We buy for a group of housing associations whose caretakers look after thousands of small tenants' gardens. We are tendering for a robotic lawn mower that a caretaker carries to a garden, starts with a key and collects later.

1. 4,000 mowers a year for five years, at about €450 each delivered, without tax and with tooling included.
2. Nothing may be laid in the lawn, and there is no fixed charging place.
3. One person carries it: at most 9.5 kg. Our van racks take 520 mm length, 420 mm width and 230 mm height.
4. It mows a lawn of 200 m² on one charge and runs for 3 hours.
5. Grass is left between 40 and 50 mm high, adjustable by at least 5 mm.
6. It works on slopes up to 50%.
7. It turns back at paving and bare soil, at obstacles, and at edges that drop 40 mm or more.
8. The blade stops within 2 seconds when someone presses stop, grips the mower to lift it, or tips it. IEC 60335-2-107 applies.
9. Any place made for lifting bears 160 N upward. The middle of either end bears 100 N downward, from a person leaning on it.
10. It stands in sun and rain all season: IP44.
11. It charges from the chargers we own: 29.4 V, 2 A, with a 5.5 × 2.1 mm plug.
12. Our workshop changes blades, wheels and batteries with hand tools. Bearings and shaft seals are standard sizes with more than one source.
13. We expect a maker of powered garden equipment with its own assembly and test lines, and the usual suppliers of castings, pressings, machined parts, mouldings, welded and painted work, rubber, springs, wiring and electronics.

# The design

**What the lawn and the caretaker ask**

1. I budget 8.2 kg, a weight of 80 N. On a 50% slope (26.6°) the pull down the hill is 80 × 0.447 = 36 N. Rolling in grass adds about 11 N. With wheels of 75 mm radius that is 47 × 0.075 = 3.5 N m, or 1.8 N m a side.
2. The lawn of 200 m² sets width and speed. A 250 mm cut at 0.3 m/s sweeps 0.25 × 0.3 × 10,800 s = 810 m² in 3 hours, four times the lawn. A chance path then leaves about e⁻⁴ = 2% uncut, before time lost in turns.

**Holding a 50% bank**

3. All four wheels drive, and the mower steers by skidding. With two driven wheels and two castors, half of the 72 N that presses on the slope would have to give 36 N of grip. That is a friction of 1.0, too much for grass. With four it is 0.5.
4. One gearmotor a side drives both axles by toothed belt. Four gearmotors would add two motors of 400 g and two drivers. Each brushed 24 V motor with a 139:1 head gives 1.8 N m rated and 4 N m peak at 38 rpm. The peak is 4/0.075 = 53 N at the tyres of one side, more than half the mower's weight, so on level ground the tyres slip before the motor stalls.
5. The belt is HTD 5M, 9 mm wide and 500 mm long, on 18-tooth pulleys. If one axle takes the whole peak, the belt pulls 4/0.0143 = 280 N plus preload. It acts 22 mm from the outer bearing, and the bearings stand 10 mm apart, so the inner one carries about 620 N before preload. A 6900 bearing stands about 1.27 kN at rest. Preload and the belt's own rating are still to be worked in.

**A blade that stops in time**

6. The blade fills the space between the tyres: 250 mm across, with the tyres' inner faces 261 mm apart. A width of 420 mm would allow a 300 mm blade, but its points would have 1.2³ = 1.7 times the inertia, and the stop would take nearly 3 s. The four points are slim, 10 mm wide at the tip, and 1.5 mm thick.
7. The blade sits directly on its motor. In thick grass it takes 0.15 N m at 4,000 rpm, or 63 W, from a 100 W motor. The motor stands in a die-cast aluminium cup whose twelve fins lie in the blade's draught and carry the heat out of the closed housing.
8. The stop relay's resting contact brakes the motor through 1 ohm, so a loss of power brakes too. The stop cap, a foil in each handle and a tilt sensor all open that relay.
9. For cutting height the hub slides 6 mm on its key and a set screw locks it. Moving the motor would need a sliding seal in the housing.

**Finding the edge without a wire**

10. Six stainless combs, three at each end, sense grass by capacitance. Satellite positioning is poor beside houses and costs more.
11. Each bumper slides 12 mm against two springs, from 10 to 26 N, and magnets report it. It is wider than wheels and shell, so it meets a wall first.
12. Four small wheels on sprung arms feel for drops. Each can fall 30 mm, and touches the ground 97 mm beyond its drive axle. It swings back as it falls, so after a full drop 57 mm are left, or 0.19 s at full speed.

**Dry inside, carried outside**

13. One moulded tub is both frame and lower housing, so axles, motors and blade are located by one piece. A sheet-steel frame in a separate cover would need more joints to seal. A lid closes on a foam gasket squeezed from 4 to 2.8 mm.
14. The shell is ASA, which stands sunlight. Two arched handles of glass-filled nylon leave about 37 mm for the fingers.
15. The charger fixes the pack: 29.4 V is seven lithium-ion cells in series. Three in parallel give 25.9 × 7.5 = 194 Wh, or 3.2 h at an estimated mean of 60 W.

**Making 4,000 a year**

- Injection moulding, with draft and even walls: tub and wheels in PP-GF30; lid and bumpers in PP; shell, bezel, stop cap and stop cup in ASA; handles, their covers and the bearing carriers in PA6-GF30; feeler wheels in acetal; tyres and socket flap in TPE. One bumper fits both ends and one handle both sides, which saves two moulds.
- The carriers' bearing and seal seats are bored after moulding, in one chucking.
- Laser-cut: motor brackets and battery strap, then bent; the blade, then hardened and ground.
- Blanked: feeler arms, bumper keepers and combs, then bent; loose pulley flanges stay flat.
- Turned: axles in stainless 303 with ground seats, and the blade hub in aluminium.
- Sintered: pulleys and wheel hubs, whose flats come from the core rod.
- Die-cast: motor cup. Headed: feeler pins. Coiled: springs. Die-cut: gaskets, battery pad and key membrane.
- Boards are FR4, varnished against dew.
- Bought: motors, pack, belts, idlers, bearings, 10 × 24 × 7 seals, switch, magnets, connectors and fasteners.

**Leads**

Battery and blade leads run along the left wall, sensor leads along the right, and slotted posts keep the battery's and the rear sensors' leads off the belts. The keypad and charge leads pass the lid in a split grommet, with a loop of slack for lifting the shell. On the main board the keypad plug and the two sensor plugs have 10, 9 and 8 ways, so they can't be swapped.

**Assembly and service**

1. Fit inserts, sensor boards and combs to the tub.
2. Press bearings and axles into their carriers, then screw the carriers in and add the pulleys.
3. Lower each gearmotor on its bracket, lay on the slack belt, screw down, fit the loose flanges, then tension with the idler.
4. Fit the blade motor in its cup, then battery, strap, main board and lid.
5. Add feelers, wheels and bumpers.
6. Build handles and keypad into the shell, plug in and screw it on from below.
7. Fit hub and blade last.

A wheel comes off with one screw and a blade with four. The battery is under 18: six in the shell, eight in the lid and four in the strap.

**Check against the brief**

- Price: not costed; it must be before the tender, with tooling spread over 20,000 mowers. Two brushed gearmotors, shared moulds and laser-cut brackets serve it.
- No wire or dock: met, it senses on board and charges by plug.
- Mass: met at the budgeted 8.2 kg of 9.5. Size: met, 458 × 363 × 201 mm in 520 × 420 × 230.
- 3 hours and 200 m²: to be tested. Thick grass throughout would draw more than the estimated 60 W.
- Cutting height: met, 42 to 48 mm within 40 to 50.
- 50% slope: to be tested, for torque and for grip on wet grass. The climb takes the motors' whole rated torque before belt losses; the 4 N m peak is the reserve. At a sharp foot of such a bank the feelers would need to rise about 41 mm and have 32, so the nose rides on them briefly. Their stops must allow that rise, and the keepers and bumpers, which would touch next, must sit higher.
- Staying on grass: to be tested head-on, missed at shallow angles. The combs watch only the middle 125 mm, so a wheel can cross an edge before they sense it. Before release, the grass sensing at each end must reach out as far as the tyres. Still to be worked out is where the outer electrodes sit and how their leads reach the sensor boards, because ahead of the tyres the feelers swing and the bumper slides. The model doesn't have this wider sensing yet.
- Obstacles: to be tested. The mower carries 8.2 × 0.3²/2 = 0.37 J, and the bumper springs take 0.22 J. The motors must brake the rest.
- Drops of 40 mm: to be tested. The bare feeler wheels also stop at a square step of about 15 mm.
- 2-second stop: to be tested; I estimate 1.6 to 1.8 s with a warm motor. IEC 60335-2-107: to be tested.
- 160 N on a handle: to be tested. The strap is thinnest beside its feet, under 4 mm.
- 100 N on an end: to be tested. Each steel keeper takes 69 N at its tip, 41 mm from its screw, for about 60 MPa. The plastic tongues and screw threads need the test. The load also tips the mower onto its feelers, whose arms and stops must be worked out for it.
- IP44: to be tested. Sun: open. Outside, all plastics but the ASA need UV-stabilised grades, and the heat in pack and blade motor must be measured.
- Charger: met, 7 × 4.2 = 29.4 V, a 5.5 × 2.1 mm socket and a 3 A fuse for its 2 A. Hand tools: met, hexagon keys and a cross-head driver. Standard parts: met for the 6900 bearings and 10 × 24 × 7 seals. The feelers' 4 × 7 × 12 bushes and the idlers' bearings still need stock sizes and second sources.
- Belt pull tilts the motor brackets. I estimate up to 1.4 mm at the shaft's end, and a recess in the lid leaves about 2 mm. A tub warmed by the sun gives way further, so this gap is to be checked hot, at the motors' peak torque.

design.py (build123d, millimetres) builds the pieces and their assembly, and ends with product, the parts list, where each made piece names the folder of its shop programs. Its other words: bodies: what moves as one, the first standing still; joins: how the copies of a body hold; joints: a tree, each at 0 in the pose drawn; holds_by: the pair that keeps a setting, or hand, or load; lifted: off the floor for this move; flexible: thin and springy; stops: copies that meet at the end of a range; couples: gears, screws, belts and cables; followers: pushed along until they touch; rolls: how it runs on the floor; springs: their two ends; cables: drawn only; order: each copy with the way it comes from, and how far; show: about six seconds of the product at work; along: threaded on before the wire is fixed; in_place: wound, tied or threaded where it sits; yearly: how many are made in a year; spec: the ratings, loads, sizes and flows of such a product; drives: what moves each axis; tolerances: datums, sizes and fits that matter, by piece. Part 1 of 3:

FILE: design.py
"""Four-wheel-drive robotic lawn mower without boundary wire. X runs across, the front points to -Y, the blade axis is Z."""

import math
from bisect import bisect
from functools import cache
from itertools import accumulate

from build123d import *


SIDES = (1, -1)  # left, right
CORNERS = [(sx, sy) for sy in (-1, 1) for sx in SIDES]  # left front, right front, left rear, right rear

# Shell: a vault in three steps; its rear half repeats the front
SHELL_WALL, SHELL_DRAFT, DECK_Z = 3.2, 2.5, 185
VAULT_FOOT, VAULT_LEAN, VAULT_BLEND = 60, 0.025, 3
# nose on the middle line, its set-back at x = 100, crown, fullness, floor and radius of the hand scoop, edge radius
BAND = (200, 5.2, 188, 2.8, DECK_Z, None, 3)
SHOULDER = (195.5, 5.6, 183, 2.8, 157, 120, 3)
GUARD = (191.5, 7.6, 177, 3.05, 141, 116, 7)
BAND_EDGE = [(0, 70.5), (55, 73.5), (110, 80), (165, 86), (220, 92)]  # y, half width at the vault's foot
SHOULDER_HALF, GUARD_HALF = 123.5, 165.5
RIM_LOW, RIM_HIGH, RIM_RAMP = 77, 93, (84, 90)
ARCH_R = 78  # the wheels come off through their arches

# Handles
STRAP_IN, STRAP_OUT, STRAP_TOP, STRAP_DEPTH = 119, 141.5, 200.5, 6.5
FOOT_REAR, FOOT_FRONT, FOOT_REAR_Z, FOOT_FRONT_Z, FOOT_R = 100, 128, 175, 167, 24
FOOT_END = (75.5, 78.7)  # x of the foot's inner end, at its rear and front edge
FOOT_SEAT, HANDLE_WALL = 157.5, 2.6
HANDLE_SCREWS = [(x, s * 113) for x in (89, 121) for s in SIDES]
GRIP_WIRE, GRIP_HOLE, FOIL_W, FOIL_T, FOIL_HALF = (105, 113), 10, 12, 0.3, 80  # the hole passes the lead's plug
COVER_DROP, COVER_T, COVER_HALF, COVER_PLAY = 4.3, 2, 88, 0.1  # shuts foil and lead in under the strap

# Keypad
BEZEL_R, BEZEL_REAR, BEZEL_CORNER, BEZEL_WALL = 62, 64, 32, 2.2
BEZEL_FOOT, BEZEL_TOP = DECK_Z + 0.7, 191
KEYPAD_GASKET_T, KEYPAD_GASKET_SEAT = 3, BEZEL_FOOT - 2  # squeezed by a third
MEMBRANE_R, MEMBRANE_T, FACE_Z = 51, 0.15, 190
HOOD_FRONT, HOOD_TOP, HOOD_SAG, HOOD_SLOPE, FLAP_HALF, FLAP_WALL = 34, 200.5, 7, 14, 35, 2.4
HOOD_ROWS = [(2, 191), (18, 196), (34, 199.5), (50, HOOD_TOP), (70, 199)]  # y, height on the middle line
STOP_D, STOP_TOP, STOP_TRAVEL = 40, 198.5, 3
STOP_FOOT, STOP_FLANGE_Z, STOP_FLANGE_W, STOP_SEAT = 184.3, 186.1, 2, 195.5  # the flange rests under the bezel's guide
STOP_SPRING = (17, 1, 31.5)  # outside, wire, free length
STOP_FLOOR, STOP_CUP_T, STOP_CUP_R, STOP_CUP_RIM = STOP_FOOT - STOP_TRAVEL, 2, 22.5, 187.3
CHIMNEY_R, CHIMNEY_TOP, DRAIN_AT, DRAIN_D, DRAIN_BORE, DRAIN_FOOT = 5.3, 186.5, (-11.5, -13), 6, 3, 172
STOP_PLUNGER_Z, STOP_LASH = 190, 0.3  # the cap lands in its cup before the switch bottoms
KEYS = [(-35, -2), (35, -2), (-16, 25), (16, 25)]
KEY_WINDOW = 13  # the membrane flexes over it under about 4 N
LAMPS = [(x, -37 + abs(x) / 5) for x in (-21, -7, 7, 21)]
PIPE_D, PIPE_HEAD = 3, 0.3  # light pipes over the lamps
KEYBOARD_R, KEYBOARD_REAR, KEYBOARD_TOP, PCB_T = 46, 32.5, FACE_Z - 13.2, 1.6  # under 13 mm tact switches
KEYBOARD_SCREWS = [(-28, 16), (28, 16), (0, -30)]
BEZEL_SCREWS = [(-36, -26), (36, -26), (-26, 44), (26, 44)]
WELL_INSET, WELL_FLOOR = 10, 172
JACK_AT, JACK_HEAD, FLAP_STUDS = (0, 45), 10, [(-14, 49), (14, 49)]  # 5.5 x 2.1 charge socket under the flap
TETHER_AT, TETHER_W, TETHER_T, TETHER_BARB, FLAP_LIFT = (-14.5, 35.2), 4, 2, 7, 15

# Bumpers
BUMPER_RIM, BUMPER_LOW, BUMPER_HIGH, BUMPER_WALL, BUMPER_DRAFT = 58, 74, 91, 3, 1.5
BUMPER_NOSE, BUMPER_STEP, BUMPER_HALF, BUMPER_EDGE = 229, 92, 181.5, 5
BUMPER_NOTCH, POD_NOSE, POD_SIDE, POD_TREAD = (108, 222), (146, 227.3), 191, 100
BUMPER_BACK, BUMPER_CORNER, POD_MOUTH = 199, 159, (126, 171, 82)
TYRE_NOTCH = (128, 161.5, 178)  # lets the pod pass the tyre at full travel, also when the bumper rocks
BUMPER_TRAVEL, TONGUE_X, TONGUE_W, TONGUE_END, TONGUE_Z = 12, 80, 24, 126, (52, 54.7)
GUIDE_Y, GUIDE_W, GUIDE_FOOT, GUIDE_SCREWS = (129, 153), 8, 47.3, (133.5, 148.5)
GUIDE_PLAY = 0.4  # a side: hit at one corner, the bumper rocks far enough for that corner's sensor
BUMPER_SPRING, BUMPER_SPRING_L = (7.2, 0.7, 34), 26  # outside, wire, free length; fitted length
KEEPER_Y, KEEPER_W, KEEPER_H, KEEPER_T = (125, 190), 18, 8, 1.5
KEEPER_DRAIN = (20, 3)  # a slot under the spring that sheds water and clippings
BUMPER_MAGNET, RING_MAGNET = (185, 63), (4, 10, 5)  # y and seat; bore, outside, height

# Feelers: the arm's hidden end swings under the tub
FEELER_D, FEELER_X, FEELER_W = 40, 154, 9  # raised, the wheel fits between the tyre and the pushed-in pod
PIVOT_Y, PIVOT_Z, ARM_L, ARM_W, ARM_T, ARM_R = 130, 34, 56, 12, 5, 6.5
ARM_IN, ARM_OUT, ARM_CRANK, HEEL_R, HEEL_MAGNET = 109, 147, 37, 3, 13
FEELER_DROP, FEELER_RISE, RISE_STOP = 30, 32, (16, 26)  # the stop's ends, from the pivot
ARM_REST, ARM_LOW, ARM_HIGH = (math.degrees(math.asin((PIVOT_Z - FEELER_D / 2 + fall) / ARM_L)) for fall in (0, FEELER_DROP, -FEELER_RISE))
LUGS, LUG_T, PIN_BORE, PIN_D, PIN_GRIP, LUG_ROOT = (99.5, 115.1), 3, 4, 3.92, 19, 22
BUSH_D, BUSH_L, BUSH_GRIP, BUSH_FLANGE = 7, 12, 0.03, (9, 0.75)  # long, to bear the twist of the cranked arm
FEELER_MAGNET = (6, 5)
COIL_R, COIL_WIRE, COIL_PITCH, COIL_TURNS, COIL_HOOK = 4.3, 0.9, 0.95, 5, 10
COIL_REACH = 18  # the spring's long leg bears under the tub this far ahead of the pivot

# Tub and lid
TUB_X, TUB_Y, TUB_R, TUB_WALL, TUB_UNDER, TUB_DRAFT = 122, 167, 18, 3, 55, 1
TUB_FLOOR, SEAM_Z, TUB_RIM, EAR_T = TUB_UNDER + TUB_WALL, 104, 108, 3
LID_WALL, GASKET_T, GASKET_SQUEEZE = 3, 4, 1.2
LID_LEDGE, LID_STEP, LID_TOP = TUB_RIM + GASKET_T - GASKET_SQUEEZE, 136.5, 150.5
SHAFT_RELIEF = (16, 1)  # width and depth of the recess in the lid's wall that clears each gearmotor's shaft when the belt pulls
LID_SCREWS = [(x, sy * 177) for sy in SIDES for x in (-80, 0, 80)] + [(sx * 133, 0) for sx in SIDES]
SHELL_SCREWS = [(sx * 44, sy * 179) for sx, sy in CORNERS] + [(sx * 148, 0) for sx in SIDES]
SHELL_SEAT, PEDESTAL_D, PEDESTAL_BORE = 118, 11.6, 7.7  # hollow pedestals on the ears keep the shell's posts short
FUNNEL = (8, 9.6, 3)  # foot, mouth and height of the cone that leads each post onto its pedestal
GLAND = 1.15  # depth of the seats of 1.5 mm O-rings
GROMMET_AT, GROMMET_HOLE, TWIN_GAP, VENT_AT = (-50, 20), 16, 5.2, (42, 58)  # the grommet's hole passes the keypad harness with its plugs on
GUARD_R, GUARD_FOOT, GUARD_REACH, GUARD_RIBS, GUARD_RIB_FOOT = 131, 38, 120, (-64.5, -21.5, 21.5, 64.5), 31
SIDE_GUARD_X, SIDE_GUARD_RIB, SIDE_GUARD_FOOT, SIDE_GUARD_TOE, SIDE_GUARD_WAIST, TYRE_GAP = (130.6, 134.4), 141, 20, 23, 70, 4
LANE_X, LANE_Y, LANE_Z = 92.5, -38, 86  # where the leads run, 10 mm inside the pulleys

# Wheels, axles and belts
WHEELBASE, WHEEL_D, WHEEL_IN, WHEEL_W, RIM_R, TYRE_R, TREAD_LUGS = 175, 150, 130.5, 27, 66, 70, 22
AXLE_Y, AXLE_Z, AXLE_D, AXLE_FLATS = WHEELBASE / 2, WHEEL_D / 2, 10, 8
AXLE_IN, AXLE_SHOULDER, AXLE_HUB, AXLE_OUT, COLLAR_D = 100, 116, 144, 158, 13
AXLE_SEAT = 10.005  # k6, for the bearings' inner rings
WHEEL_HEX = 15  # a steel hub, moulded in, takes the torque off the axle's flats
BEARING_D, BEARING_W, BEARING_X, BEARING_GRIP = 22, 6, (118.5, 128.5), 0.08  # 6900 bearings, pressed into nylon
SEAL_D, SEAL_X, SEAL_W = 24, 136.5, 7  # 10 x 24 x 7 lip seal
CARRIER_D, CARRIER_FACE, CARRIER_T, CARRIER_PCR, CARRIER_ANGLES = 28, 132.5, 3, 21.3, (90, 200, 340)
TEETH, PITCH, PULLEY_W, PULLEY_FLANGE, SHAFT_D, SHAFT_FLAT = 18, 5, 12, (32, 1.5), 8, 3  # HTD 5M
PULLEY_R = TEETH * PITCH / math.pi / 2 - 0.57
GROOVE_R, GROOVE_DEPTH, GROOVE_FLARE, TIP_R, LOOSE_FLANGE_T = 1.6, 2.2, 6, 0.45, 1
BELT_X, BELT_W, BELT_BACK = 104.75, 9, 1.7
DRIVE_Y, DRIVE_Z, DRIVE_FACE, DRIVE_PULLEY, DRIVE_PCD, DRIVE_PILOT = 62, 116, 99, 104.3, 28, 20
IDLER_Y, IDLER_Z, IDLER_D, IDLER_W, IDLER_SLOT = 29, 94.3, 30, 11, (8, 5.5)  # at this height it draws a 500 mm belt tight
BRACKET_T, BRACKET_R, BRACKET_SEAT, BRACKET_TOE, BRACKET_Y, BRACKET_WING = 3, 3, 66, 54, (10, 66), (87, 98)
BRACKET_HEAD = [(BRACKET_Y[1], 88), (82, 100), (82, 128), (75, 135), (49, 135), (BRACKET_Y[0], 104)]  # y, z; it leaves the rear axle's end free
BRACKET_SCREWS = [(x, y) for x in (62, 80) for y in (18, 90)]
INSERT_D, INSERT_L, INSERT_FLANGE = 5.6, 6, (8, 0.8)  # M4 inserts: the bracket is clamped on their flanges, not on plastic
INSERT_SEAT = BRACKET_SEAT - INSERT_FLANGE[1]

# Blade spindle
BLADE_D, BLADE_T, BLADE_Z, BLADE_LIFT, BLADE_BEVEL = 250, 1.5, 42, 6, 25
BLADE_EDGE = 17  # the cutting edge runs this far beside the axis
BLADE_TIP = round(math.sqrt((BLADE_D / 2) ** 2 - BLADE_EDGE ** 2), 1)
BLADE_ARM = [(62, -BLADE_EDGE), (BLADE_TIP, -BLADE_EDGE), (BLADE_TIP, -7), (44, 17)]  # one of the four points, slim so that the brake stops the blade in time
HUB_D, HUB_T, HUB_BOSS, HUB_H, HUB_PCD, SET_SCREW_Z = 52, 8.5, 20, 16, 40, 4.75
KEY_W, KEY_Z, KEYSEAT, KEYWAY = 2, (4, 20), 2.8, 5  # DIN 6885 for an 8 mm shaft; the floors of seat and way, from the axis
SPINDLE_WASHER = (4.3, 12, 1.6)  # DIN 7349
CUP_Z, CUP_T, CUP_TOP, CUP_BORE, COLLAR_R, CUP_PCR = 68, 3, 90, 34, 39.9, 47.5
CUP_FOOT, FINS, FIN_R, FIN_T, FIN_FOOT, CUP_FLAT = 57, 12, 28, 2.6, 59, 43.5  # the gate lies on the flat
MOTOR_D, MOTOR_H, MOTOR_PCD, MOTOR_PILOT, MOTOR_SEAL = 59, 72, 40, 25, 50

# Battery and boards
PACK, PACK_Y, PAD_T, PAD_SQUEEZE = (138, 69, 58), -86, 6, 2
HAT_T, HAT_R, HAT_IN, HAT_TOE, HAT_W, HAT_SEAT = 1.2, 1.2, 73, 90, 76, 66
HAT_UNDER = TUB_FLOOR + PACK[2] + PAD_T - PAD_SQUEEZE
HAT_SCREWS = [(sx * 83, sy * 25) for sx, sy in CORNERS]
MAIN_BOARD, STANDOFF_H = (150, 84), 6
MAIN_SCREWS = [(sx * 55, sy * 30) for sx, sy in CORNERS]
SENSOR_BOARD, SENSOR_Y, SENSOR_Z, SENSOR_EAR = (232, 26), 148, 60.5, (18, 34)  # an ear reaches over each feeler's magnet
ELECTRODES, ELECTRODE_Y = (-43, 0, 43), 152
ELECTRODE_W, ELECTRODE_T, ELECTRODE_R, ELECTRODE_SPAN, ELECTRODE_FOOT, ELECTRODE_GAP = 39, 1.5, 1.5, (143, 163), 32, 6
STUD_D, STUD_L = 4, 16
ELECTRODE_TOOTH = (7.5, 8)  # middle of each gap, and depth of the teeth's roots
# plugs: x and y of the middle of the pin row on their board, and the turn of the mouth from -Y
MAIN_PLUGS = {"battery": (59, -8, 90), "blade": (59, 14, 90), "left": (38, 33, 180), "right": (-38, 33, 180),
              "keypad": (-66, 25.5, 270), "rear": (-66, -2, 270), "front": (-66, -27, 270)}
SIGNAL_WAYS = {"keypad": 10, "rear": 9, "front": 8}  # no plug fits a neighbour's header
KEY_PLUGS = {"main": (0, 13.5, 0), "left": (13.5, -2, 90), "right": (-13.5, -2, 90), "charger": (0, -13.5, 0)}
SENSOR_PLUG = (-21.5, 7.5, 0)

# Holes for 3.5 mm screws for plastics
PILOT, CLEAR, BOSS_D = 2.8, 3.9, 7.4


def tan(degrees):
    return math.tan(math.radians(degrees))


def polar(r, degrees):
    return r * math.cos(math.radians(degrees)), r * math.sin(math.radians(degrees))


def rod(d, z0, z1, at=(0, 0), draft=0.0):
    """A round pin along Z, d across at z0, that narrows towards z1 by its draft."""
    plane = Plane((*at, z0), x_dir=(1, 0, 0), z_dir=(0, 0, z1 - z0))
    length = abs(z1 - z0)
    return Solid.make_cone(d / 2, d / 2 - length * tan(draft), length, plane) if draft else Solid.make_cylinder(d / 2, length, plane)


def slab(x0, x1, y0, y1, z0, z1):
    return Solid.make_box(abs(x1 - x0), abs(y1 - y0), abs(z1 - z0), Plane((min(x0, x1), min(y0, y1), min(z0, z1))))


def prism(outline, z0, z1, draft=0.0):
    """An outline set at z0 and drawn up or down to z1, narrowing by its draft."""
    face, way = outline.faces()[0], (0, 0, abs(z1 - z0))
    face = face if face.normal_at().Z > 0 else -face
    solid = Solid.extrude_taper(face, way, draft) if draft else Solid.extrude(face, way)
    return (solid if z1 > z0 else solid.mirror(Plane.XY)).moved(Location((0, 0, z0)))


def polygon(points, radius=0.0):
    with BuildSketch() as sketch:
        Polygon(*points, align=None)
        if radius:
            fillet(sketch.vertices(), radius)
    return sketch.sketch


def oblong(x0, x1, y0, y1, radius=0.0):
    (x0, x1), (y0, y1) = sorted((x0, x1)), sorted((y0, y1))
    return polygon([(x0, y0), (x1, y0), (x1, y1), (x0, y1)], radius)


def rib(x0, x1, y0, y1, z0, z1, draft=0.7, radius=0.0):
    """A drafted block with its root at z0."""
    return prism(oblong(x0, x1, y0, y1, radius), z0, z1, draft)


def turned(points):
    """A solid of revolution about Z from its half section (radius, z)."""
    with BuildPart() as part:
        with BuildSketch(Plane.XZ):
            Polygon(*points, align=None)
        revolve(axis=Axis.Z)
    return part.solid()


def level(shape, z):
    """The edges of a shape that lie flat at height z."""
    return [e for e in shape.edges() if all(abs((e @ t).Z - z) < 1e-3 for t in (0, 0.3, 0.7, 1))]


def across(x, y, z, way=1):
    """A place whose own Z points along X, outward on side 'way', and whose own Y points up."""
    return Location(Plane((x, y, z), x_dir=(0, way, 0), z_dir=(way, 0, 0)))


def ring(bore, outside, z0, z1):
    return turned([(bore / 2, z0), (outside / 2, z0), (outside / 2, z1), (bore / 2, z1)])


def folded(line, thickness, radius, width):
    """Sheet bent along a middle line of (x, z) corners, 'width' wide about the XZ plane."""
    with BuildPart() as part:
        with BuildSketch(Plane.XZ):
            with BuildLine():
                FilletPolyline(*line, radius=radius + thickness / 2)
            trace(line_width=thickness)
        extrude(amount=width / 2, both=True)
    return part.solid()


# ---------------------------------------------------------------- shell, handles and keypad

def vault_line(strip, x, inset):
    """The side view of one step of the shell at x, 'inset' under its skin: a superellipse that blends into the hand scoop."""
    nose, set_back, crown, power, floor, scoop_r, _ = strip
    half, fine = nose - set_back * (x / 100) ** 2, []
    for k in range(601):
        c, s = polar(1, 90 * k / 600)
        z = VAULT_FOOT + (crown - VAULT_FOOT) * s ** (2 / power)
        y = (half - VAULT_LEAN * (z - VAULT_FOOT)) * abs(c) ** (2 / power)
        cap, blend = (floor + y * y / 2 / scoop_r, VAULT_BLEND) if scoop_r else (floor, VAULT_BLEND / 4)
        fine.append(Vector(x, y, min(z, cap) - blend * math.log1p(math.exp(-abs(z - cap) / blend))))
    run = [0, *accumulate((b - a).length for a, b in zip(fine, fine[1:]))]
    points = []
    for k in range(19):
        i = min(bisect(run, s := run[-1] * k / 18) - 1, 599)
        way = (fine[i + 1] - fine[i]).normalized()
        points.append(fine[i] + way * (s - run[i]) + Vector(0, -way.Z, way.Y) * inset)
    points[0] = Vector(x, points[0].Y, VAULT_FOOT)
    points += [Vector(x, -p.Y, p.Z) for p in points[-2::-1]]
    return Wire([Edge.make_spline(points, parameters=list(range(len(points)))), Edge.make_line(points[-1], points[0])])


def band_plan(z, inset):
    """The waisted plan of the centre band at height z."""
    less = inset + (z - VAULT_FOOT) * tan(SHELL_DRAFT)
    rows = [(-y, w) for y, w in BAND_EDGE[:0:-1]] + BAND_EDGE
    right, left = ([Vector(s * (w - less), s * y, z) for y, w in rows] for s in SIDES)
    return Wire([Edge.make_spline(right), Edge.make_line(right[-1], left[0]), Edge.make_spline(left), Edge.make_line(left[-1], right[0])])


@cache
def vault(strip, inset):
    """One step of the shell as a solid, with drafted flanks and rounded edges."""
    if strip is BAND:
        reach, flanks = 100, Solid.make_loft([band_plan(z, inset) for z in (VAULT_FOOT + 2, 200)], ruled=True)
    else:
        half = (SHOULDER_HALF if strip is SHOULDER else GUARD_HALF) - inset
        reach, flanks = half + 5, rib(-half, half, -220, 220, VAULT_FOOT + 2, 200, SHELL_DRAFT)
    with BuildPart() as part:
        add(Solid.make_loft([vault_line(strip, x, inset) for x in (-reach, 0, reach)]))
        add(flanks, mode=Mode.INTERSECT)
        if strip[-1] - inset > 1:
            fillet([e for e in part.edges() if e.length > 450 and abs((e @ 0.5).X) > 50], strip[-1] - inset)
    return part.solid()


def keypad_outline(inset):
    """Round in front, squared off behind for the hood."""
    r, rear = BEZEL_R - inset, BEZEL_REAR - inset
    with BuildSketch() as sketch:
        with BuildLine():
            Polyline((r, 0), (r, rear), (-r, rear), (-r, 0))
            ThreePointArc((-r, 0), (0, -r), (r, 0))
        make_face()
        fillet(sketch.vertices().group_by(Axis.Y)[-1], BEZEL_CORNER - inset)
    return sketch.sketch


def foot_pocket(sx, sy, grow):
    """The seat of one handle foot, open towards the centre band."""
    floor, rear = FOOT_SEAT - grow, FOOT_REAR - 0.5 - grow
    front, side = FOOT_FRONT + 0.8 + grow, STRAP_OUT + 0.8 + grow
    with BuildSketch() as sketch:
        Polygon((50, rear), (side, rear), (side, front), (50, front), align=None)
        fillet(sketch.vertices().group_by(Axis.X)[-1].sort_by(Axis.Y)[-1], FOOT_R + 0.8 + grow)
    pocket = prism(sketch.sketch, floor, 195, -1.5)
    pocket = pocket if sx > 0 else pocket.mirror(Plane.YZ)
    return pocket if sy > 0 else pocket.mirror(Plane.XZ)


@cache
def shell_body(inset):
    """The whole vault, 'inset' under the skin, less the handle seats, the keypad well and the groove for its gasket."""
    with BuildPart() as part:
        add([vault(GUARD, inset), vault(SHOULDER, inset)])
        add([foot_pocket(sx, sy, inset) for sx in SIDES for sy in SIDES], mode=Mode.SUBTRACT)
        add(vault(BAND, inset))
        add(prism(keypad_outline(WELL_INSET - inset), WELL_FLOOR - inset, 195, -2), mode=Mode.SUBTRACT)
        groove = prism(keypad_outline(0.2 - inset), KEYPAD_GASKET_SEAT - inset, 195, -2)
        add(groove if inset else groove - prism(keypad_outline(4.6), KEYPAD_GASKET_SEAT, 195, 2), mode=Mode.SUBTRACT)
    return part.solid()


def under_rim(reach=260):
    """All that lies below the shell's rim and inside its wheel arches."""
    low, high = RIM_RAMP
    with BuildPart() as part:
        with BuildSketch(Plane.XZ):
            Polygon((-reach, 20), (reach, 20), (reach, RIM_HIGH), (high, RIM_HIGH), (low, RIM_LOW), (-low, RIM_LOW), (-high, RIM_HIGH), (-reach, RIM_HIGH), align=None)
        extrude(amount=reach, both=True)
        add([across(sx * 150, sy * AXLE_Y, AXLE_Z, sx) * rod(2 * ARCH_R, 0, reach - 150) for sx in SIDES for sy in SIDES])
    return part.solid()


def shell_posts():
    """Hollow screw posts that stand on the tub's pedestals, each tied to the wall by a web."""
    posts = []
    for x, y in SHELL_SCREWS:
        top, foot = 140 if y == 0 else 146, SHELL_SEAT + FUNNEL[2] + 1
        web = rib(x - 0.9, x + 0.9, y, math.copysign(200, y), top, foot, 0.55) if y else rib(x, math.copysign(170, x), -0.9, 0.9, top, foot, 0.55)
        posts.append(rod(BOSS_D + 0.2, top, SHELL_SEAT, (x, y), 0.55) + web - rod(PILOT + 0.1, SHELL_SEAT, top, (x, y), 0.55))
    return posts


def shell_holes():
    """Openings through the handle seats and the floor of the keypad well."""
    seat = [(sx * x, y, CLEAR) for sx in SIDES for x, y in HANDLE_SCREWS] + [(sx * GRIP_WIRE[0], GRIP_WIRE[1], GRIP_HOLE) for sx in SIDES]
    holes = [rod(d, FOOT_SEAT - 5, FOOT_SEAT + 2, (x, y)) for x, y, d in seat]
    holes += [rod(CLEAR, WELL_FLOOR - 5, WELL_FLOOR + 2, at) for at in BEZEL_SCREWS]
    return holes + [prism(polygon([(-22, -36), (22, -36), (22, -16), (44, -16), (44, 34), (21, 34), (21, 51), (-21, 51), (-21, 34), (-44, 34), (-44, -16), (-22, -16)], 4), WELL_FLOOR - 5, WELL_FLOOR + 2)]


def shell_room():
    return shell_body(SHELL_WALL).cut(*shell_posts())


@cache
def make_shell():
    with BuildPart() as shell:
        add(shell_body(0))
        add(shell_room(), mode=Mode.SUBTRACT)
        add([under_rim(), *shell_holes()], mode=Mode.SUBTRACT)
    return shell.part


def handle_plan(inset):
    """The strap with its two cross feet, from above."""
    rear, front = FOOT_REAR + inset, FOOT_FRONT - inset
    half = [(STRAP_IN + inset, rear), (FOOT_END[0] + inset, rear), (FOOT_END[1] + inset, front), (STRAP_OUT - inset, front)]
    with BuildSketch() as sketch:
        Polygon(*half[::-1], *[(x, -y) for x, y in half], align=None)
        fillet(sketch.vertices().group_by(Axis.X)[-1], FOOT_R - inset)
    return sketch.sketch


def under_strap(drop, foot_z=None):
    """All that lies under the handle's side view, lowered by 'drop'; with foot_z, under its lower edge."""
    with BuildPart() as part:
        with BuildSketch(Plane.YZ) as sketch:
            with BuildLine():
                if foot_z is None:
                    run = 180 - FOOT_REAR
                    end = (180, FOOT_REAR_Z - drop + (FOOT_FRONT_Z - FOOT_REAR_Z) * run / (FOOT_FRONT - FOOT_REAR))
                    knee, side = (FOOT_REAR, FOOT_REAR_Z - drop), [end]
                else:
                    knee, side = (FOOT_REAR - 0.35, FOOT_REAR_Z - drop + 3), [(FOOT_REAR + 0.45, foot_z), (180, foot_z)]
                ThreePointArc((-knee[0], knee[1]), (0, STRAP_TOP - drop), knee)
                Polyline(knee, *side, (180, 120), (-180, 120), *[(-y, z) for y, z in side[::-1]], (-knee[0], knee[1]))
            make_face()
            if foot_z is None:
                fillet([v for v in sketch.vertices() if abs(abs(v.X) - FOOT_REAR) < 0.01], 16 + drop)
        extrude(amount=200)
    return part.solid()


def handle_body(inset):
    with BuildPart() as part:
        add(prism(handle_plan(inset), FOOT_SEAT - 1 - inset, 205, 1))
        add(under_strap(inset), mode=Mode.INTERSECT)
        if not inset:
            top = [e for e in part.edges() if min((e @ t).Z for t in (0, 0.5, 1)) > FOOT_SEAT + 5 and (e @ 0.5).X > FOOT_END[1] + 5]
            fillet([e for e in top if abs((e @ 0).Y - (e @ 1).Y) > 0.01 or (e @ 0.5).X < STRAP_IN], 1.2)
    return part.solid()


@cache
def make_handle():
    with BuildPart() as handle:
        add(handle_body(0))
        add(handle_body(HANDLE_WALL), mode=Mode.SUBTRACT)
        add([rod(BOSS_D + 0.4, 180, FOOT_SEAT - 1, at, 0.6) & under_strap(HANDLE_WALL / 2) for at in HANDLE_SCREWS])
        add(under_strap(STRAP_DEPTH, FOOT_SEAT), mode=Mode.SUBTRACT)
        add([rod(PILOT + 0.1, FOOT_SEAT, FOOT_SEAT + 11.2, at, 0.6) for at in HANDLE_SCREWS], mode=Mode.SUBTRACT)
    return handle.part


def make_grip_foil():
    """The electrode that senses a hand: foil under the crown of the strap."""
    x = (STRAP_IN + STRAP_OUT) / 2
    with BuildPart() as foil:
        add(under_strap(HANDLE_WALL) & slab(x - FOIL_W / 2, x + FOIL_W / 2, -FOIL_HALF, FOIL_HALF, 160, 210))
        add(under_strap(HANDLE_WALL + FOIL_T), mode=Mode.SUBTRACT)
    return foil.part


def make_handle_cover():
    """The strap's underside: two rails on it are welded to the roof of the channel, one on each side of the foil."""
    x, half = (STRAP_IN + STRAP_OUT) / 2, FOIL_W / 2 + 0.1
    with BuildPart() as cover:
        add(prism(handle_plan(HANDLE_WALL + COVER_PLAY), FOOT_SEAT - 1 - HANDLE_WALL, 205, 1))
        add(under_strap(HANDLE_WALL), mode=Mode.INTERSECT)
        add(rib(STRAP_IN - 5, STRAP_OUT + 5, -COVER_HALF, COVER_HALF, FOOT_REAR_Z - 2, 205, 1), mode=Mode.INTERSECT)
        add(rib(x - half, x + half, -FOOT_REAR, FOOT_REAR, FOOT_REAR_Z - 2, 205, -0.55) - under_strap(COVER_DROP), mode=Mode.SUBTRACT)
        add(under_strap(COVER_DROP + COVER_T), mode=Mode.SUBTRACT)
    return cover.part


def hood_body(inset):
    """The hood behind the keys: it rises out of the plinth and arches across."""
    arches = []
    for y, z in HOOD_ROWS:
        top, side = z - inset, z - inset - HOOD_SAG
        arc = Edge.make_three_point_arc((-70, y, side), (0, y, top), (70, y, side))
        arches.append(Wire([arc, *Wire.make_polygon([(70, y, side), (70, y, 165), (-70, y, 165), (-70, y, side)], close=False).edges()]))
    with BuildPart() as part:
        add(prism(keypad_outline(inset - 0.6), BEZEL_FOOT - 5, 205, HOOD_SLOPE))
        add(Solid.make_loft(arches), mode=Mode.INTERSECT)
        if inset < 1:
            fillet([e for e in part.faces().sort_by(Axis.Z)[-1].edges() if (e @ 0.5).Z > BEZEL_FOOT - 2 and (e @ 0.5).Y > HOOD_ROWS[0][0] + 1], 2.5)
    return part.solid()


def bezel_body(inset):
    """The conical plinth, with the hood's cheeks, the face sunk for the membrane and the bed of the flap."""
    rows = [(inset, BEZEL_FOOT - 6), (inset + 0.3, BEZEL_FOOT + 1.4 - inset / 2), (BEZEL_R - MEMBRANE_R - 2.5 + inset / 2, BEZEL_TOP - inset)]
    r, floor = MEMBRANE_R + 0.3 + inset / 2, FACE_Z - inset
    with BuildPart() as part:
        add(Solid.make_loft([keypad_outline(less).wire().moved(Location((0, 0, z))) for less, z in rows], ruled=True))
        add(hood_body(inset))
        add(rod(2 * r, floor, 204, draft=-20), mode=Mode.SUBTRACT)
        add(rib(-FLAP_HALF - 0.3 - inset, FLAP_HALF + 0.3 + inset, 0, 80, floor, 204, -2), mode=Mode.SUBTRACT)
    return part.solid()


def bezel_holes():
    holes = [(at, KEY_WINDOW) for at in KEYS] + [(at, PIPE_D + 0.1) for at in LAMPS] + [(JACK_AT, 8.2)] + [(at, 3) for at in FLAP_STUDS]
    (x, y), w, t, low, high = TETHER_AT, TETHER_W / 2 + 0.3, TETHER_T / 2 + 0.3, FACE_Z - BEZEL_WALL - 0.5, FACE_Z + 0.5
    return [rod(d, low, high, at) for at, d in holes] + [slab(x - w, x + w, y - t, y + t, low, high)]


@cache
def make_keypad_bezel():
    under, guide = FACE_Z - BEZEL_WALL, STOP_D / 2 + 0.3
    with BuildPart() as bezel:
        add(bezel_body(0))
        add([bezel_body(BEZEL_WALL), slab(-80, 80, -80, 80, 170, BEZEL_FOOT)], mode=Mode.SUBTRACT)
        add(rod(2 * guide + 4, under + 0.5, STOP_FLANGE_Z, draft=1))
        add([rod(BOSS_D, under + 0.5, WELL_FLOOR, at, 0.7) for at in BEZEL_SCREWS])
        add([rod(BOSS_D, under + 0.5, STOP_FLOOR, at, 0.7) for at in KEYBOARD_SCREWS])
        add(rod(2 * guide + 0.2, STOP_FLANGE_Z, FACE_Z + 1, draft=0.7), mode=Mode.SUBTRACT)
        add([rod(PILOT, WELL_FLOOR, under, at, 0.6) for at in BEZEL_SCREWS], mode=Mode.SUBTRACT)
        add([rod(PILOT, STOP_FLOOR, under + 1, at, 0.6) for at in KEYBOARD_SCREWS], mode=Mode.SUBTRACT)
        add(bezel_holes(), mode=Mode.SUBTRACT)
    return bezel.part


def flap_body(inset):
    return hood_body(inset) & rib(-FLAP_HALF + inset, FLAP_HALF - inset, HOOD_FRONT + inset, 80, FACE_Z - inset, 204, 2)


def tether():
    """A tail through a slot of the bezel; its barb keeps the open flap on the mower, and the right way round."""
    (x, y), w, barb, neck = TETHER_AT, TETHER_W / 2, TETHER_BARB / 2, FACE_Z - BEZEL_WALL - FLAP_LIFT
    half = [(w, FACE_Z + 1), (w, neck), (barb, neck), (barb, neck - 1), (w / 2, neck - 6)]
    with BuildPart() as part:
        with BuildSketch(Plane.XZ.offset(-y)):
            Polygon(*[(x + dx, z) for dx, z in half[::-1]], *[(x - dx, z) for dx, z in half], align=None)
        extrude(amount=TETHER_T / 2, both=True)
    return part.solid()


@cache
def make_socket_flap():
    """A soft cover for the charge socket: two studs button it into the bezel, and a sleeve seals round the socket's head."""
    with BuildPart() as flap:
        add(flap_body(0))
        add(flap_body(FLAP_WALL), mode=Mode.SUBTRACT)
        add([rod(5, HOOD_TOP - 2, FACE_Z, at, 1) for at in FLAP_STUDS])
        add([Pos(*at, FACE_Z - BEZEL_WALL) * turned([(0, 3), (1.65, 3), (1.65, -0.05), (2, -0.05), (2, -0.6), (1.1, -3), (0, -3)]) for at in FLAP_STUDS])
        add(rod(JACK_HEAD + 3.4, HOOD_TOP - 2, FACE_Z, JACK_AT, 1) - rod(JACK_HEAD - 0.4, FACE_Z, HOOD_TOP - 2, JACK_AT, 1))
        add(tether())
    return flap.part


def membrane_outline():
    with BuildSketch() as sketch:
        Circle(MEMBRANE_R)
        add(oblong(-60, 60, HOOD_FRONT - 0.5, 60), mode=Mode.SUBTRACT)
        Circle(STOP_D / 2 + 1, mode=Mode.SUBTRACT)
        with Locations(*LAMPS):
            Circle(PIPE_D / 2 + 0.6, mode=Mode.SUBTRACT)
    return sketch.sketch


def make_key_membrane():
    with BuildPart() as membrane:
        add(membrane_outline())
        extrude(amount=MEMBRANE_T)
    return membrane.part


def make_keypad_gasket():
    with BuildPart() as gasket:
        with BuildSketch():
            add(keypad_outline(0.4))
            add(keypad_outline(4.4), mode=Mode.SUBTRACT)
        extrude(amount=KEYPAD_GASKET_T)
    return gasket.part


def make_stop_cap():
    """A domed cup whose flange catches under the bezel; a ring in it centres the spring, and the peg works the stop switch."""
    r, wall, flange, spigot = STOP_D / 2, 2.2, STOP_FOOT, STOP_SPRING[0] / 2 - STOP_SPRING[1] - 0.1
    peg = STOP_PLUNGER_Z + STOP_LASH
    with BuildPart() as cap:
        with BuildSketch(Plane.XZ) as section:
            with BuildLine():
                Polyline((r - 0.25, STOP_TOP - 1), (r, STOP_FLANGE_Z), (r + STOP_FLANGE_W, STOP_FLANGE_Z), (r + STOP_FLANGE_W, flange), (r - wall, flange), (r - wall - 0.3, STOP_SEAT),
                         (spigot, STOP_SEAT), (spigot - 0.3, STOP_SEAT - 5), (spigot - 1.6, STOP_SEAT - 5), (spigot - 1.8, STOP_SEAT), (1.3, STOP_SEAT), (1.2, peg), (0, peg), (0, STOP_TOP))
                TangentArc((0, STOP_TOP), (r - 0.25, STOP_TOP - 1), tangent=(1, 0))
            make_face()
            fillet([v for v in section.vertices() if v.X > r - 1 and v.Y > STOP_SEAT], 3)
            fillet([v for v in section.vertices() if v.X > r - 4 and abs(v.Y - STOP_SEAT) < 0.01], 1.5)
        revolve(axis=Axis.Z)
    return cap.part


def make_stop_cup():
    """Seat of the stop spring and end of the cap's travel. Rain that runs down the guide stays outside the chimney round the switch, and leaves by the spout through the board."""
    under, r, t = STOP_FLOOR - STOP_CUP_T, STOP_CUP_R, STOP_CUP_T
    with BuildPart() as cup:
        with BuildSketch(Plane.XY.offset(under)):
            for x, y in KEYBOARD_SCREWS:
                with Locations(Location((x, y), math.degrees(math.atan2(y, x)))):
                    Circle(BOSS_D / 2)
                    Rectangle(math.hypot(x, y) - r + 2, BOSS_D, align=(Align.MAX, Align.CENTER))
            Circle(r + t - 0.3)
        extrude(amount=t)
        add(turned([(r - 0.1, STOP_FLOOR), (r + t - 0.3, STOP_FLOOR), (r + t - 0.4, STOP_CUP_RIM), (r, STOP_CUP_RIM)]))
        add(rod(2 * (CHIMNEY_R + t), STOP_FLOOR, CHIMNEY_TOP, draft=1))
        add([rod(BOSS_D, under, KEYBOARD_TOP, at, 1) for at in KEYBOARD_SCREWS])
        add(rod(DRAIN_D, under, DRAIN_FOOT, DRAIN_AT, 1))
        add([rod(2 * CHIMNEY_R + 0.3, under, CHIMNEY_TOP, draft=1), rod(DRAIN_BORE + 0.2, STOP_FLOOR, DRAIN_FOOT, DRAIN_AT, 0.6)], mode=Mode.SUBTRACT)
        add([rod(CLEAR, KEYBOARD_TOP, STOP_FLOOR, at) for at in KEYBOARD_SCREWS], mode=Mode.SUBTRACT)
    return cup.part


# ---------------------------------------------------------------- bumpers

def bumper_plan(inset):
    """The front bumper from above: a bowed span between two round pods."""
    (nx, ny), (px, py) = BUMPER_NOTCH, POD_NOSE
    with BuildSketch() as sketch:
        with BuildLine():
            ThreePointArc((-nx, -ny), (0, -BUMPER_NOSE), (nx, -ny))
            ThreePointArc((-BUMPER_HALF, -BUMPER_CORNER), (0, -BUMPER_BACK), (BUMPER_HALF, -BUMPER_CORNER))
            for s in SIDES:
                ThreePointArc((s * nx, -ny), (s * px, -py), (s * BUMPER_HALF, -POD_SIDE))
                Line((s * BUMPER_HALF, -POD_SIDE), (s * BUMPER_HALF, -BUMPER_CORNER))
        make_face()
        fillet([v for v in sketch.vertices() if abs(v.Y + POD_SIDE) < 0.01], 25)
        fillet([v for v in sketch.vertices() if abs(v.Y + BUMPER_CORNER) < 0.01], BUMPER_EDGE + 3)
        fillet([v for v in sketch.vertices() if abs(v.Y + ny) < 0.01], 1.5)
        if inset:
            offset(amount=-inset)
    return sketch.sketch


def bumper_tier(inset, top, radius):
    with BuildPart() as part:
        add(prism(bumper_plan(inset), BUMPER_RIM - 1 - inset, top - inset, BUMPER_DRAFT))
        fillet(level(part.part, top - inset), radius - inset)
    return part.solid()


def span_cut(inset):
    """The dip between the pods, seen from the front: its flanks lean, and round into the pods' tops."""
    low, top, step = BUMPER_LOW - BUMPER_EDGE - inset, BUMPER_HIGH - inset + 0.05, BUMPER_STEP + inset
    knee = step + (top - low) * tan(8)
    half = [(step, low), (knee, top), (knee + 12, top), (knee + 12, top + 5)]
    with BuildPart() as part:
        with BuildSketch(Plane.XZ) as sketch:
            Polygon(*half, *[(-x, z) for x, z in half[::-1]], align=None)
            fillet([v for v in sketch.vertices() if abs(abs(v.X) - knee) < 0.01], BUMPER_EDGE - inset)
        extrude(amount=260)
    return part.solid()


@cache
def bumper_body(inset):
    """The pods stand high; between them the span is cut down, and a low tread is raised on it and on each pod."""
    with BuildPart() as part:
        add(bumper_tier(inset, BUMPER_HIGH, BUMPER_EDGE))
        add(span_cut(inset), mode=Mode.SUBTRACT)
        add(bumper_tier(inset, BUMPER_LOW, BUMPER_EDGE - 1))
        if not inset:
            add(prism(bumper_plan(5.5) & oblong(2 - BUMPER_STEP, BUMPER_STEP - 2, -260, -150), BUMPER_LOW - 0.5, BUMPER_LOW + 0.7, 30))
            add([prism(bumper_plan(6.2) & oblong(s * POD_TREAD, s * 200, -260, -150), BUMPER_HIGH - 0.3, BUMPER_HIGH + 0.6, 30) for s in SIDES])
    return part.solid()


def pod_mouths():
    """The pods are open towards the wheels, and notched for the tyres; beside each notch the back wall is open up to the roof."""
    (x0, x1, top), (n0, n1, deep) = POD_MOUTH, TYRE_NOTCH
    return [rib(s * x0, s * x1, -190, -150, BUMPER_RIM - 1, top, 4) + rib(s * n0, s * n1, -deep, -153, top - 1, BUMPER_HIGH + 1, 3)
            + rib(s * n0, s * n1, -186, -153, top - 1, BUMPER_HIGH - BUMPER_WALL, 3) for s in SIDES]


def behind_bumper(gap, z0, z1, draft):
    """The room behind the bumper's bowed back, a gap away from it."""
    sag = BUMPER_BACK - BUMPER_CORNER
    r = (BUMPER_HALF ** 2 + sag ** 2) / 2 / sag
    return rod(2 * (r - gap), z0, z1, (0, r - BUMPER_BACK), -draft)


def tongue(x):
    """A guide tongue: its slot rides on the tub's guide and holds the spring; the block on it stops at the tub's wall."""
    (under, top), half, slot, (magnet, high) = TONGUE_Z, TONGUE_W / 2, GUIDE_W / 2 + GUIDE_PLAY, BUMPER_MAGNET
    stop, front = TUB_Y + BUMPER_TRAVEL + 0.05, GUIDE_Y[1] + BUMPER_SPRING_L
    with BuildPart() as part:
        add(rib(x - half, x + half, -BUMPER_BACK, -TONGUE_END, top, under, 1, 4))
        add(rib(x - slot - 2.3, x + slot + 2.3, -BUMPER_BACK, -TONGUE_END - 0.5, under, GUIDE_FOOT + 0.3, 1, 1))
        add(rib(x - half, x + half, -BUMPER_BACK, -stop, top, high, 0.6))
        add(rib(x - half + 2.3, x + half - 2.3, -BUMPER_BACK, -stop - 2.2, top, high + 1, -0.6) & behind_bumper(0.4, top - 1, high + 2, 0.6), mode=Mode.SUBTRACT)
        add([rod(BOSS_D + 0.2, top, high, (x, -magnet), 0.6), rib(x - 3.2, x + 3.2, -magnet, -stop - 1, top, high, 0.6)])
        add(rod(PILOT + 0.1, high, top, (x, -magnet), 0.6), mode=Mode.SUBTRACT)
        add(rib(x - slot, x + slot, -front, -GUIDE_Y[0], top, GUIDE_FOOT, -0.5), mode=Mode.SUBTRACT)
        add(rib(x - slot, x + slot, -BUMPER_BACK, -front - 2.4, under, GUIDE_FOOT, -0.6), mode=Mode.SUBTRACT)
    return part.solid()


@cache
def make_bumper():
    """An apron between the tongues closes the gap under the shell; two notches in it let a driver at the shell's screws."""
    apron = TONGUE_X - TONGUE_W / 2 - 4
    with BuildPart() as bumper:
        add([tongue(s * TONGUE_X) for s in SIDES])
        add(rib(-apron, apron, -BUMPER_BACK - 5, -TUB_Y - BUMPER_TRAVEL - 1, BUMPER_RIM, BUMPER_RIM + BUMPER_WALL, 2, 3))
        add([rib(x - 6, x + 6, y - 6, -TUB_Y, BUMPER_RIM, BUMPER_RIM + BUMPER_WALL, -2, 4) for x, y in SHELL_SCREWS if y < 0], mode=Mode.SUBTRACT)
        add(behind_bumper(0.6 - BUMPER_WALL, GUIDE_FOOT - 1, BUMPER_LOW, BUMPER_DRAFT), mode=Mode.INTERSECT)
        add(bumper_body(0).cut(bumper_body(BUMPER_WALL), slab(-200, 200, -250, -100, 40, BUMPER_RIM), *pod_mouths()))
    return bumper.part


def keeper_drain():
    with BuildSketch() as sketch:
        with Locations((0, -GUIDE_Y[1] - BUMPER_SPRING_L / 2)):
            SlotOverall(*KEEPER_DRAIN, rotation=90)
    return sketch.sketch


def make_bumper_keeper():
    """A channel that closes the tongue's slot from below, over its spring, and carries the bumper's weight far out."""
    x, t = (KEEPER_W - KEEPER_T) / 2, KEEPER_T / 2
    with BuildPart() as keeper:
        add(Pos(0, -sum(KEEPER_Y) / 2) * folded([(-x, KEEPER_T - KEEPER_H), (-x, t), (x, t), (x, KEEPER_T - KEEPER_H)], KEEPER_T, KEEPER_T, KEEPER_Y[1] - KEEPER_Y[0]))
        with Locations(*[(0, -y, KEEPER_T) for y in GUIDE_SCREWS]):
            Hole(CLEAR / 2, KEEPER_T)
        add(prism(keeper_drain(), 0, KEEPER_T), mode=Mode.SUBTRACT)
    return keeper.part


def coil_spring(outside, wire, length):
    with BuildPart() as spring:
        with BuildSketch():
            Circle(outside / 2)
            Circle(outside / 2 - wire, mode=Mode.SUBTRACT)
        extrude(amount=length)
    return spring.part


def make_bumper_spring():
    return coil_spring(*BUMPER_SPRING[:2], BUMPER_SPRING_L)


def make_stop_spring():
    return coil_spring(*STOP_SPRING[:2], STOP_SEAT - STOP_FLOOR)


# ---------------------------------------------------------------- feelers

HEEL_L = (TUB_UNDER - PIVOT_Z - HEEL_R) / math.sin(math.radians(ARM_LOW))  # the heel meets the tub at full drop
CRANK = ARM_OUT - ARM_IN


def arm_corners(length):
    """Round at the wheel, tapered to the heel behind the pivot. Each tangent point: x, y, and the middle of the arc that starts there."""
    lean = math.degrees(math.asin((ARM_W / 2 - HEEL_R) / (HEEL_L - 3)))
    (ax, ay), (bx, by), (cx, cy) = polar(ARM_W / 2, 90 + lean), polar(HEEL_R, 90 + lean), polar(ARM_W / 2, 90 + lean / 2)
    return [(length, -ARM_W / 2, (length + ARM_W / 2, 0)), (length, ARM_W / 2, None), (-3, ARM_W / 2, (cx - 3, cy)), (ax - 3, ay, None),
            (bx - HEEL_L, by, (-HEEL_L - HEEL_R, 0)), (bx - HEEL_L, -by, None), (ax - 3, -ay, (cx - 3, -cy)), (-3, -ARM_W / 2, None)]


def arm_outline(length):
    corners = arm_corners(length)
    with BuildSketch() as sketch:
        with BuildLine():
            for (x, y, middle), (nx, ny, _) in zip(corners, corners[1:] + corners[:1]):
                ThreePointArc((x, y), middle, (nx, ny)) if middle else Line((x, y), (nx, ny))
        make_face()
    return sketch.sketch


def make_feeler_arm():
    """A cranked bar: Z is the pivot, X runs along the arm."""
    x, t = ARM_CRANK + ARM_T / 2, ARM_T / 2
    with BuildPart() as arm:
        add(folded([(-HEEL_L - 10, t), (x, t), (x, CRANK + t), (ARM_L + 10, CRANK + t)], ARM_T, ARM_R, ARM_W + 2))
        add(prism(arm_outline(ARM_L), -1, CRANK + 10), mode=Mode.INTERSECT)
        with Locations(Location((0, 0, ARM_T))):
            Hole(BUSH_D / 2, ARM_T)
        with Locations((-HEEL_MAGNET, 0, ARM_T)):
            Hole(FEELER_MAGNET[0] / 2 + 0.05, ARM_T)
        with Locations((ARM_L, 0, CRANK + ARM_T)):
            Hole(PIN_BORE / 2, ARM_T)
    return arm.part


def make_feeler_bush():
    bore, r, (flange, high) = PIN_BORE / 2, (BUSH_D + BUSH_GRIP) / 2, BUSH_FLANGE
    top = ARM_T + high
    return turned([(bore, top - BUSH_L), (r - 0.3, top - BUSH_L), (r, top - BUSH_L + 0.3), (r, ARM_T), (flange / 2, ARM_T), (flange / 2, top), (bore, top)])


FEELER_HUB = PIN_GRIP - ARM_T - 0.5
FEELER_RIM = FEELER_X - ARM_OUT - ARM_T - 0.2


def make_feeler_wheel():
    """A narrow crowned wheel on a long hub, with its web in the middle of the rim."""
    r, bore, a, b = FEELER_D / 2, PIN_D / 2 + 0.12, FEELER_RIM, FEELER_RIM + FEELER_W
    middle = (a + b) / 2
    with BuildPart() as wheel:
        with BuildSketch(Plane.XZ) as section:
            Polygon((bore + 0.3, 0), (4.3, 0), (4.5, middle - 1.2), (r - 2.8, middle - 1.2), (r - 2.6, a), (r - 0.3, a), (r, middle), (r - 0.3, b), (r - 2.6, b),
                    (r - 2.8, middle + 1.2), (4.5, middle + 1.2), (4.3, FEELER_HUB), (bore + 0.3, FEELER_HUB), (bore, FEELER_HUB - 0.3), (bore, 0.3), align=None)
            fillet([v for v in section.vertices() if abs(v.X - r + 0.3) < 0.01], 1.5)
            fillet([v for v in section.vertices() if abs(abs(v.Y - middle) - 1.2) < 0.01], 0.8)
        revolve(axis=Axis.Z)
    return wheel.part


PIN_HEAD, PIN_GROOVE, PIN_L = (7, 1.4), (3.2, 0.65), PIN_GRIP + 2.2  # groove for DIN 6799 3.2


def make_feeler_pin():
    """Pivot and wheel pin alike: the head bears on z = 0."""
    r, (head, high), (groove, wide) = PIN_D / 2, PIN_HEAD, PIN_GROOVE
    return turned([(0, high), (head / 2 - 0.4, high), (head / 2, high - 0.4), (head / 2, 0), (r, 0), (r, -PIN_GRIP), (groove / 2, -PIN_GRIP), (groove / 2, -PIN_GRIP - wide),
                   (r, -PIN_GRIP - wide), (r, 0.4 - PIN_L), (r - 0.4, -PIN_L), (0, -PIN_L)])

def coil_legs():
    """The torsion spring in the arm's frame: each leg's tip and where it leaves the coil, as (point, angle on the coil)."""
    rise = TUB_UNDER - PIVOT_Z - COIL_WIRE / 3
    tip = polar(math.hypot(COIL_REACH, rise), math.degrees(math.atan2(rise, COIL_REACH)) + ARM_REST)
    hook = (COIL_HOOK, (ARM_W + COIL_WIRE) / 2)
    return [(p, math.degrees(math.atan2(p[1], p[0]) + way * math.acos(COIL_R / math.hypot(*p)))) for p, way in ((tip, 1), (hook, -1))]


def coil_path():
    """Its wire: from the tip under the tub, round the pin, to the hook over the arm."""
    (tip, first), (hook, last) = coil_legs()
    turns = COIL_TURNS + (last - first) % 360 / 360
    z1 = -COIL_WIRE / 2 - 0.1
    z0 = z1 - turns * COIL_PITCH
    return Vector(*tip, z0), Vector(*polar(COIL_R, first), z0), turns, Vector(*polar(COIL_R, last), z1), Vector(*hook, z1), Vector(*hook, ARM_T)


def feeler_spring(hand):
    tip, start, _, end, knee, hook = coil_path()
    with BuildPart() as spring:
        add(ring(2 * COIL_R - COIL_WIRE - 0.04, 2 * COIL_R + COIL_WIRE + 0.04, start.Z - COIL_WIRE / 2 - 0.02, end.Z + COIL_WIRE / 2 + 0.02))
        for leg in (Wire([Edge.make_line(start, tip)]), Wire.make_polygon([end, knee, hook], close=False)):
            leg = leg.fillet_2d(1, [v for v in leg.vertices() if (Vector(v) - knee).length < 0.01]) if len(leg.edges()) > 1 else leg
            add(Solid.sweep(Face(Wire.make_circle(COIL_WIRE / 2, Plane(leg @ 0, z_dir=leg % 0))), leg))
        if hand < 0:
            mirror(about=Plane.XZ, mode=Mode.REPLACE)
    return spring.part


def make_right_hand_feeler_spring():
    return feeler_spring(1)


def make_left_hand_feeler_spring():
    return feeler_spring(-1)


# ---------------------------------------------------------------- tub and lid

def tub_outline(grow):
    return oblong(-TUB_X - grow, TUB_X + grow, -TUB_Y - grow, TUB_Y + grow, TUB_R + grow)


def tub_body(inset, top):
    with BuildPart() as part:
        add(prism(tub_outline((top - TUB_UNDER) * tan(TUB_DRAFT) - inset), top, TUB_UNDER + inset, TUB_DRAFT))
        fillet(level(part.part, TUB_UNDER + inset), 4.5 - inset)
    return part.solid()


def ear(x, y, z0, z1, half=6):
    """A lug from the wall out to a screw at x, y."""
    way, reach, wall = (math.copysign(90, y), abs(y), TUB_Y) if y else (0 if x > 0 else 180, abs(x), TUB_X)
    with BuildSketch() as sketch:
        with Locations(Location((x, y), way)):
            Circle(half)
            Rectangle(reach - wall + 0.5, 2 * half, align=(Align.MAX, Align.CENTER))
    return prism(sketch.sketch, z0, z1, 2)


def gussets(x, y):
    """Two webs under a tub ear."""
    way, reach, wall = (math.copysign(90, y), abs(y), TUB_Y) if y else (0 if x > 0 else 180, abs(x), TUB_X)
    top, root = SEAM_Z - EAR_T + 0.2, wall - reach - 0.5
    with BuildPart() as part:
        with BuildSketch(Plane.XZ):
            Polygon((root, top), (1, top), (1, top - 1), (root, top - 17), align=None)
        extrude(amount=10, both=True)
    return [(part.solid() & rib(root - 1, 3, s * 3.9, s * 5.7, top, top - 18, 0.6)).moved(Location((x, y, 0), (0, 0, way))) for s in SIDES]


def axle_socket():
    """The seat of a bearing carrier about its own Z, from the middle of the wall: what is added and what is bored."""
    root, bore = TUB_X - 1, CARRIER_D + 0.15
    at = [polar(CARRIER_PCR, a) for a in CARRIER_ANGLES]
    adds = [rod(36.4, root, CARRIER_FACE, draft=0.6)] + [rod(BOSS_D + 0.3, root, CARRIER_FACE, p, 0.6) for p in at]
    cuts = [rod(bore + 0.3, CARRIER_FACE, TUB_X - 4, draft=0.55), rod(32.2, CARRIER_FACE, CARRIER_FACE - GLAND)] + [rod(PILOT, CARRIER_FACE, TUB_X - 0.4, p) for p in at]
    return adds, cuts


def feeler_fork(sx, sy):
    """Two lugs for the pivot pin, and the sloping rib that stops the arm as it rises."""
    y, root = sy * PIVOT_Y, TUB_UNDER + 1
    stop = [(y + sy * out, PIVOT_Z - out * tan(ARM_HIGH) + ARM_W / 2 / math.cos(math.radians(ARM_HIGH))) for out in RISE_STOP]
    with BuildPart() as side:
        with BuildSketch(Plane.YZ):
            with Locations((y, PIVOT_Z)):
                Circle(6)
            Polygon((y - 5.8, PIVOT_Z - 1.4), (y + 5.8, PIVOT_Z - 1.4), (y + LUG_ROOT / 2, root), (y - LUG_ROOT / 2, root), align=None)
            Polygon(*[*stop, (stop[1][0] + sy, root), (stop[0][0] - sy, root)][::sy], align=None)
        extrude(amount=200, both=True)
    lugs = [side.part & rib(sx * (x - 0.2), sx * (x + LUG_T + 0.2), y - 13, y + 13, root, 25, 0.55) for x in LUGS]
    return lugs + [side.part & rib(sx * (ARM_IN + 1), sx * (ARM_IN + ARM_T - 1), y + sy * 13, y + sy * 30, root, 25, 0.55)]


def between_tyres():
    """The side guard's outline, drawn out along X: it follows both tyres down to its toe, and tapers up to the tub's ear."""
    r = WHEEL_D / 2 + TYRE_GAP
    toe, waist = (AXLE_Y - math.sqrt(r * r - (AXLE_Z - z) ** 2) for z in (SIDE_GUARD_TOE, SIDE_GUARD_WAIST))
    neck = waist - (SEAM_Z - SIDE_GUARD_WAIST) * tan(3)
    with BuildPart() as part:
        with BuildSketch(Plane.YZ):
            with BuildLine():
                Polyline((-toe, SIDE_GUARD_TOE), (-toe, SIDE_GUARD_FOOT), (toe, SIDE_GUARD_FOOT), (toe, SIDE_GUARD_TOE))
                Polyline((waist, SIDE_GUARD_WAIST), (neck, SEAM_Z), (-neck, SEAM_Z), (-waist, SIDE_GUARD_WAIST))
                for s in SIDES:
                    RadiusArc((s * toe, SIDE_GUARD_TOE), (s * waist, SIDE_GUARD_WAIST), s * r)
            make_face()
        extrude(amount=200)
    return part.solid()


def blade_guard():
    """Shields the blade at the front and between the left wheels; the comb of ribs takes a knock before the grass electrodes do."""
    (inner, outer), middle = SIDE_GUARD_X, sum(SIDE_GUARD_X) / 2
    arc = turned([(GUARD_R - 0.2, TUB_UNDER + 1), (GUARD_R, GUARD_FOOT), (GUARD_R + 1.8, GUARD_FOOT), (GUARD_R + 2, TUB_UNDER + 1)])
    ribs = [rib(x - 1.3, x + 1.3, -math.sqrt((GUARD_R + 1) ** 2 - x * x), 1 - TUB_Y, TUB_FLOOR - 0.5, GUARD_RIB_FOOT, 0.55) for x in GUARD_RIBS]
    side = [between_tyres() & rib(inner, outer, -40, 40, SEAM_Z, SIDE_GUARD_FOOT, 0.55),
            rib(TUB_X - 1.5, middle, -1.3, 1.3, SEAM_Z - 1, TUB_FLOOR + 2, 0.55), rib(middle - 0.5, SIDE_GUARD_RIB, -1.5, 1.5, SEAM_Z - 1, SIDE_GUARD_FOOT + 0.5, 0.55)]
    return [arc & rib(-GUARD_REACH, GUARD_REACH, -150, -30, TUB_UNDER + 2, 30, 0.6), *ribs, *side]


def cable_forks():
    """Slotted posts that keep the battery's three leads and the rear sensors' lead away from the belts."""
    forks = []
    for at, turn, d, high in (((70, LANE_Y), 0, 2.2, 11), ((0, AXLE_Y), 90, 3.8, 5), ((-LANE_X, -20), 90, 3.8, 5)):
        post = rib(-1.3, 1.3, -5, 5, TUB_FLOOR - 1, LANE_Z + high, 0.55) - rib(-2, 2, -d / 2, d / 2, LANE_Z - d / 2, LANE_Z + high, -0.55)
        forks.append(Location(at, turn) * post)
    return forks


def floor_bosses():
    """x, y and top of the bosses for the motor cup's and the battery strap's screws."""
    return [(*polar(CUP_PCR, 45 + 90 * k), CUP_Z) for k in range(4)] + [(x, PACK_Y + y, HAT_SEAT) for x, y in HAT_SCREWS]


def floor_ribs():
    """The battery's cradle, the webs between the motor brackets' bosses, the rests of the sensor boards and the stiffeners."""
    root, x, y = TUB_FLOOR - 1, PACK[0] / 2 + 0.5, PACK[1] / 2 + 0.5
    ribs = [rib(-45, 45, PACK_Y + s * y, PACK_Y + s * (y + 2.2), root, TUB_FLOOR + 12) for s in SIDES]
    for s in SIDES:
        ribs.append(rib(s * x, s * (x + 2.2), PACK_Y - 25, PACK_Y + 25, root, TUB_FLOOR + 12))
        ribs += [rib(s * x0 - 1, s * x0 + 1, y0 + 4, y1 - 4, root, INSERT_SEAT) for (x0, y0), (_, y1) in zip(BRACKET_SCREWS[::2], BRACKET_SCREWS[1::2])]
        ribs += [rib(s * (COLLAR_R + 3), s * 90, ry - 1, ry + 1, root, TUB_FLOOR + 7) for ry in (-8, 8)]
        ribs.append(rib(s * 16 - 1, s * 16 + 1, COLLAR_R - 1, 128, root, TUB_FLOOR + 7))
        ribs += [rib(s * 96 - 1, s * 96 + 1, e * (SENSOR_Y - 10), e * (SENSOR_Y + 10), root, SENSOR_Z) for e in SIDES]
    return ribs
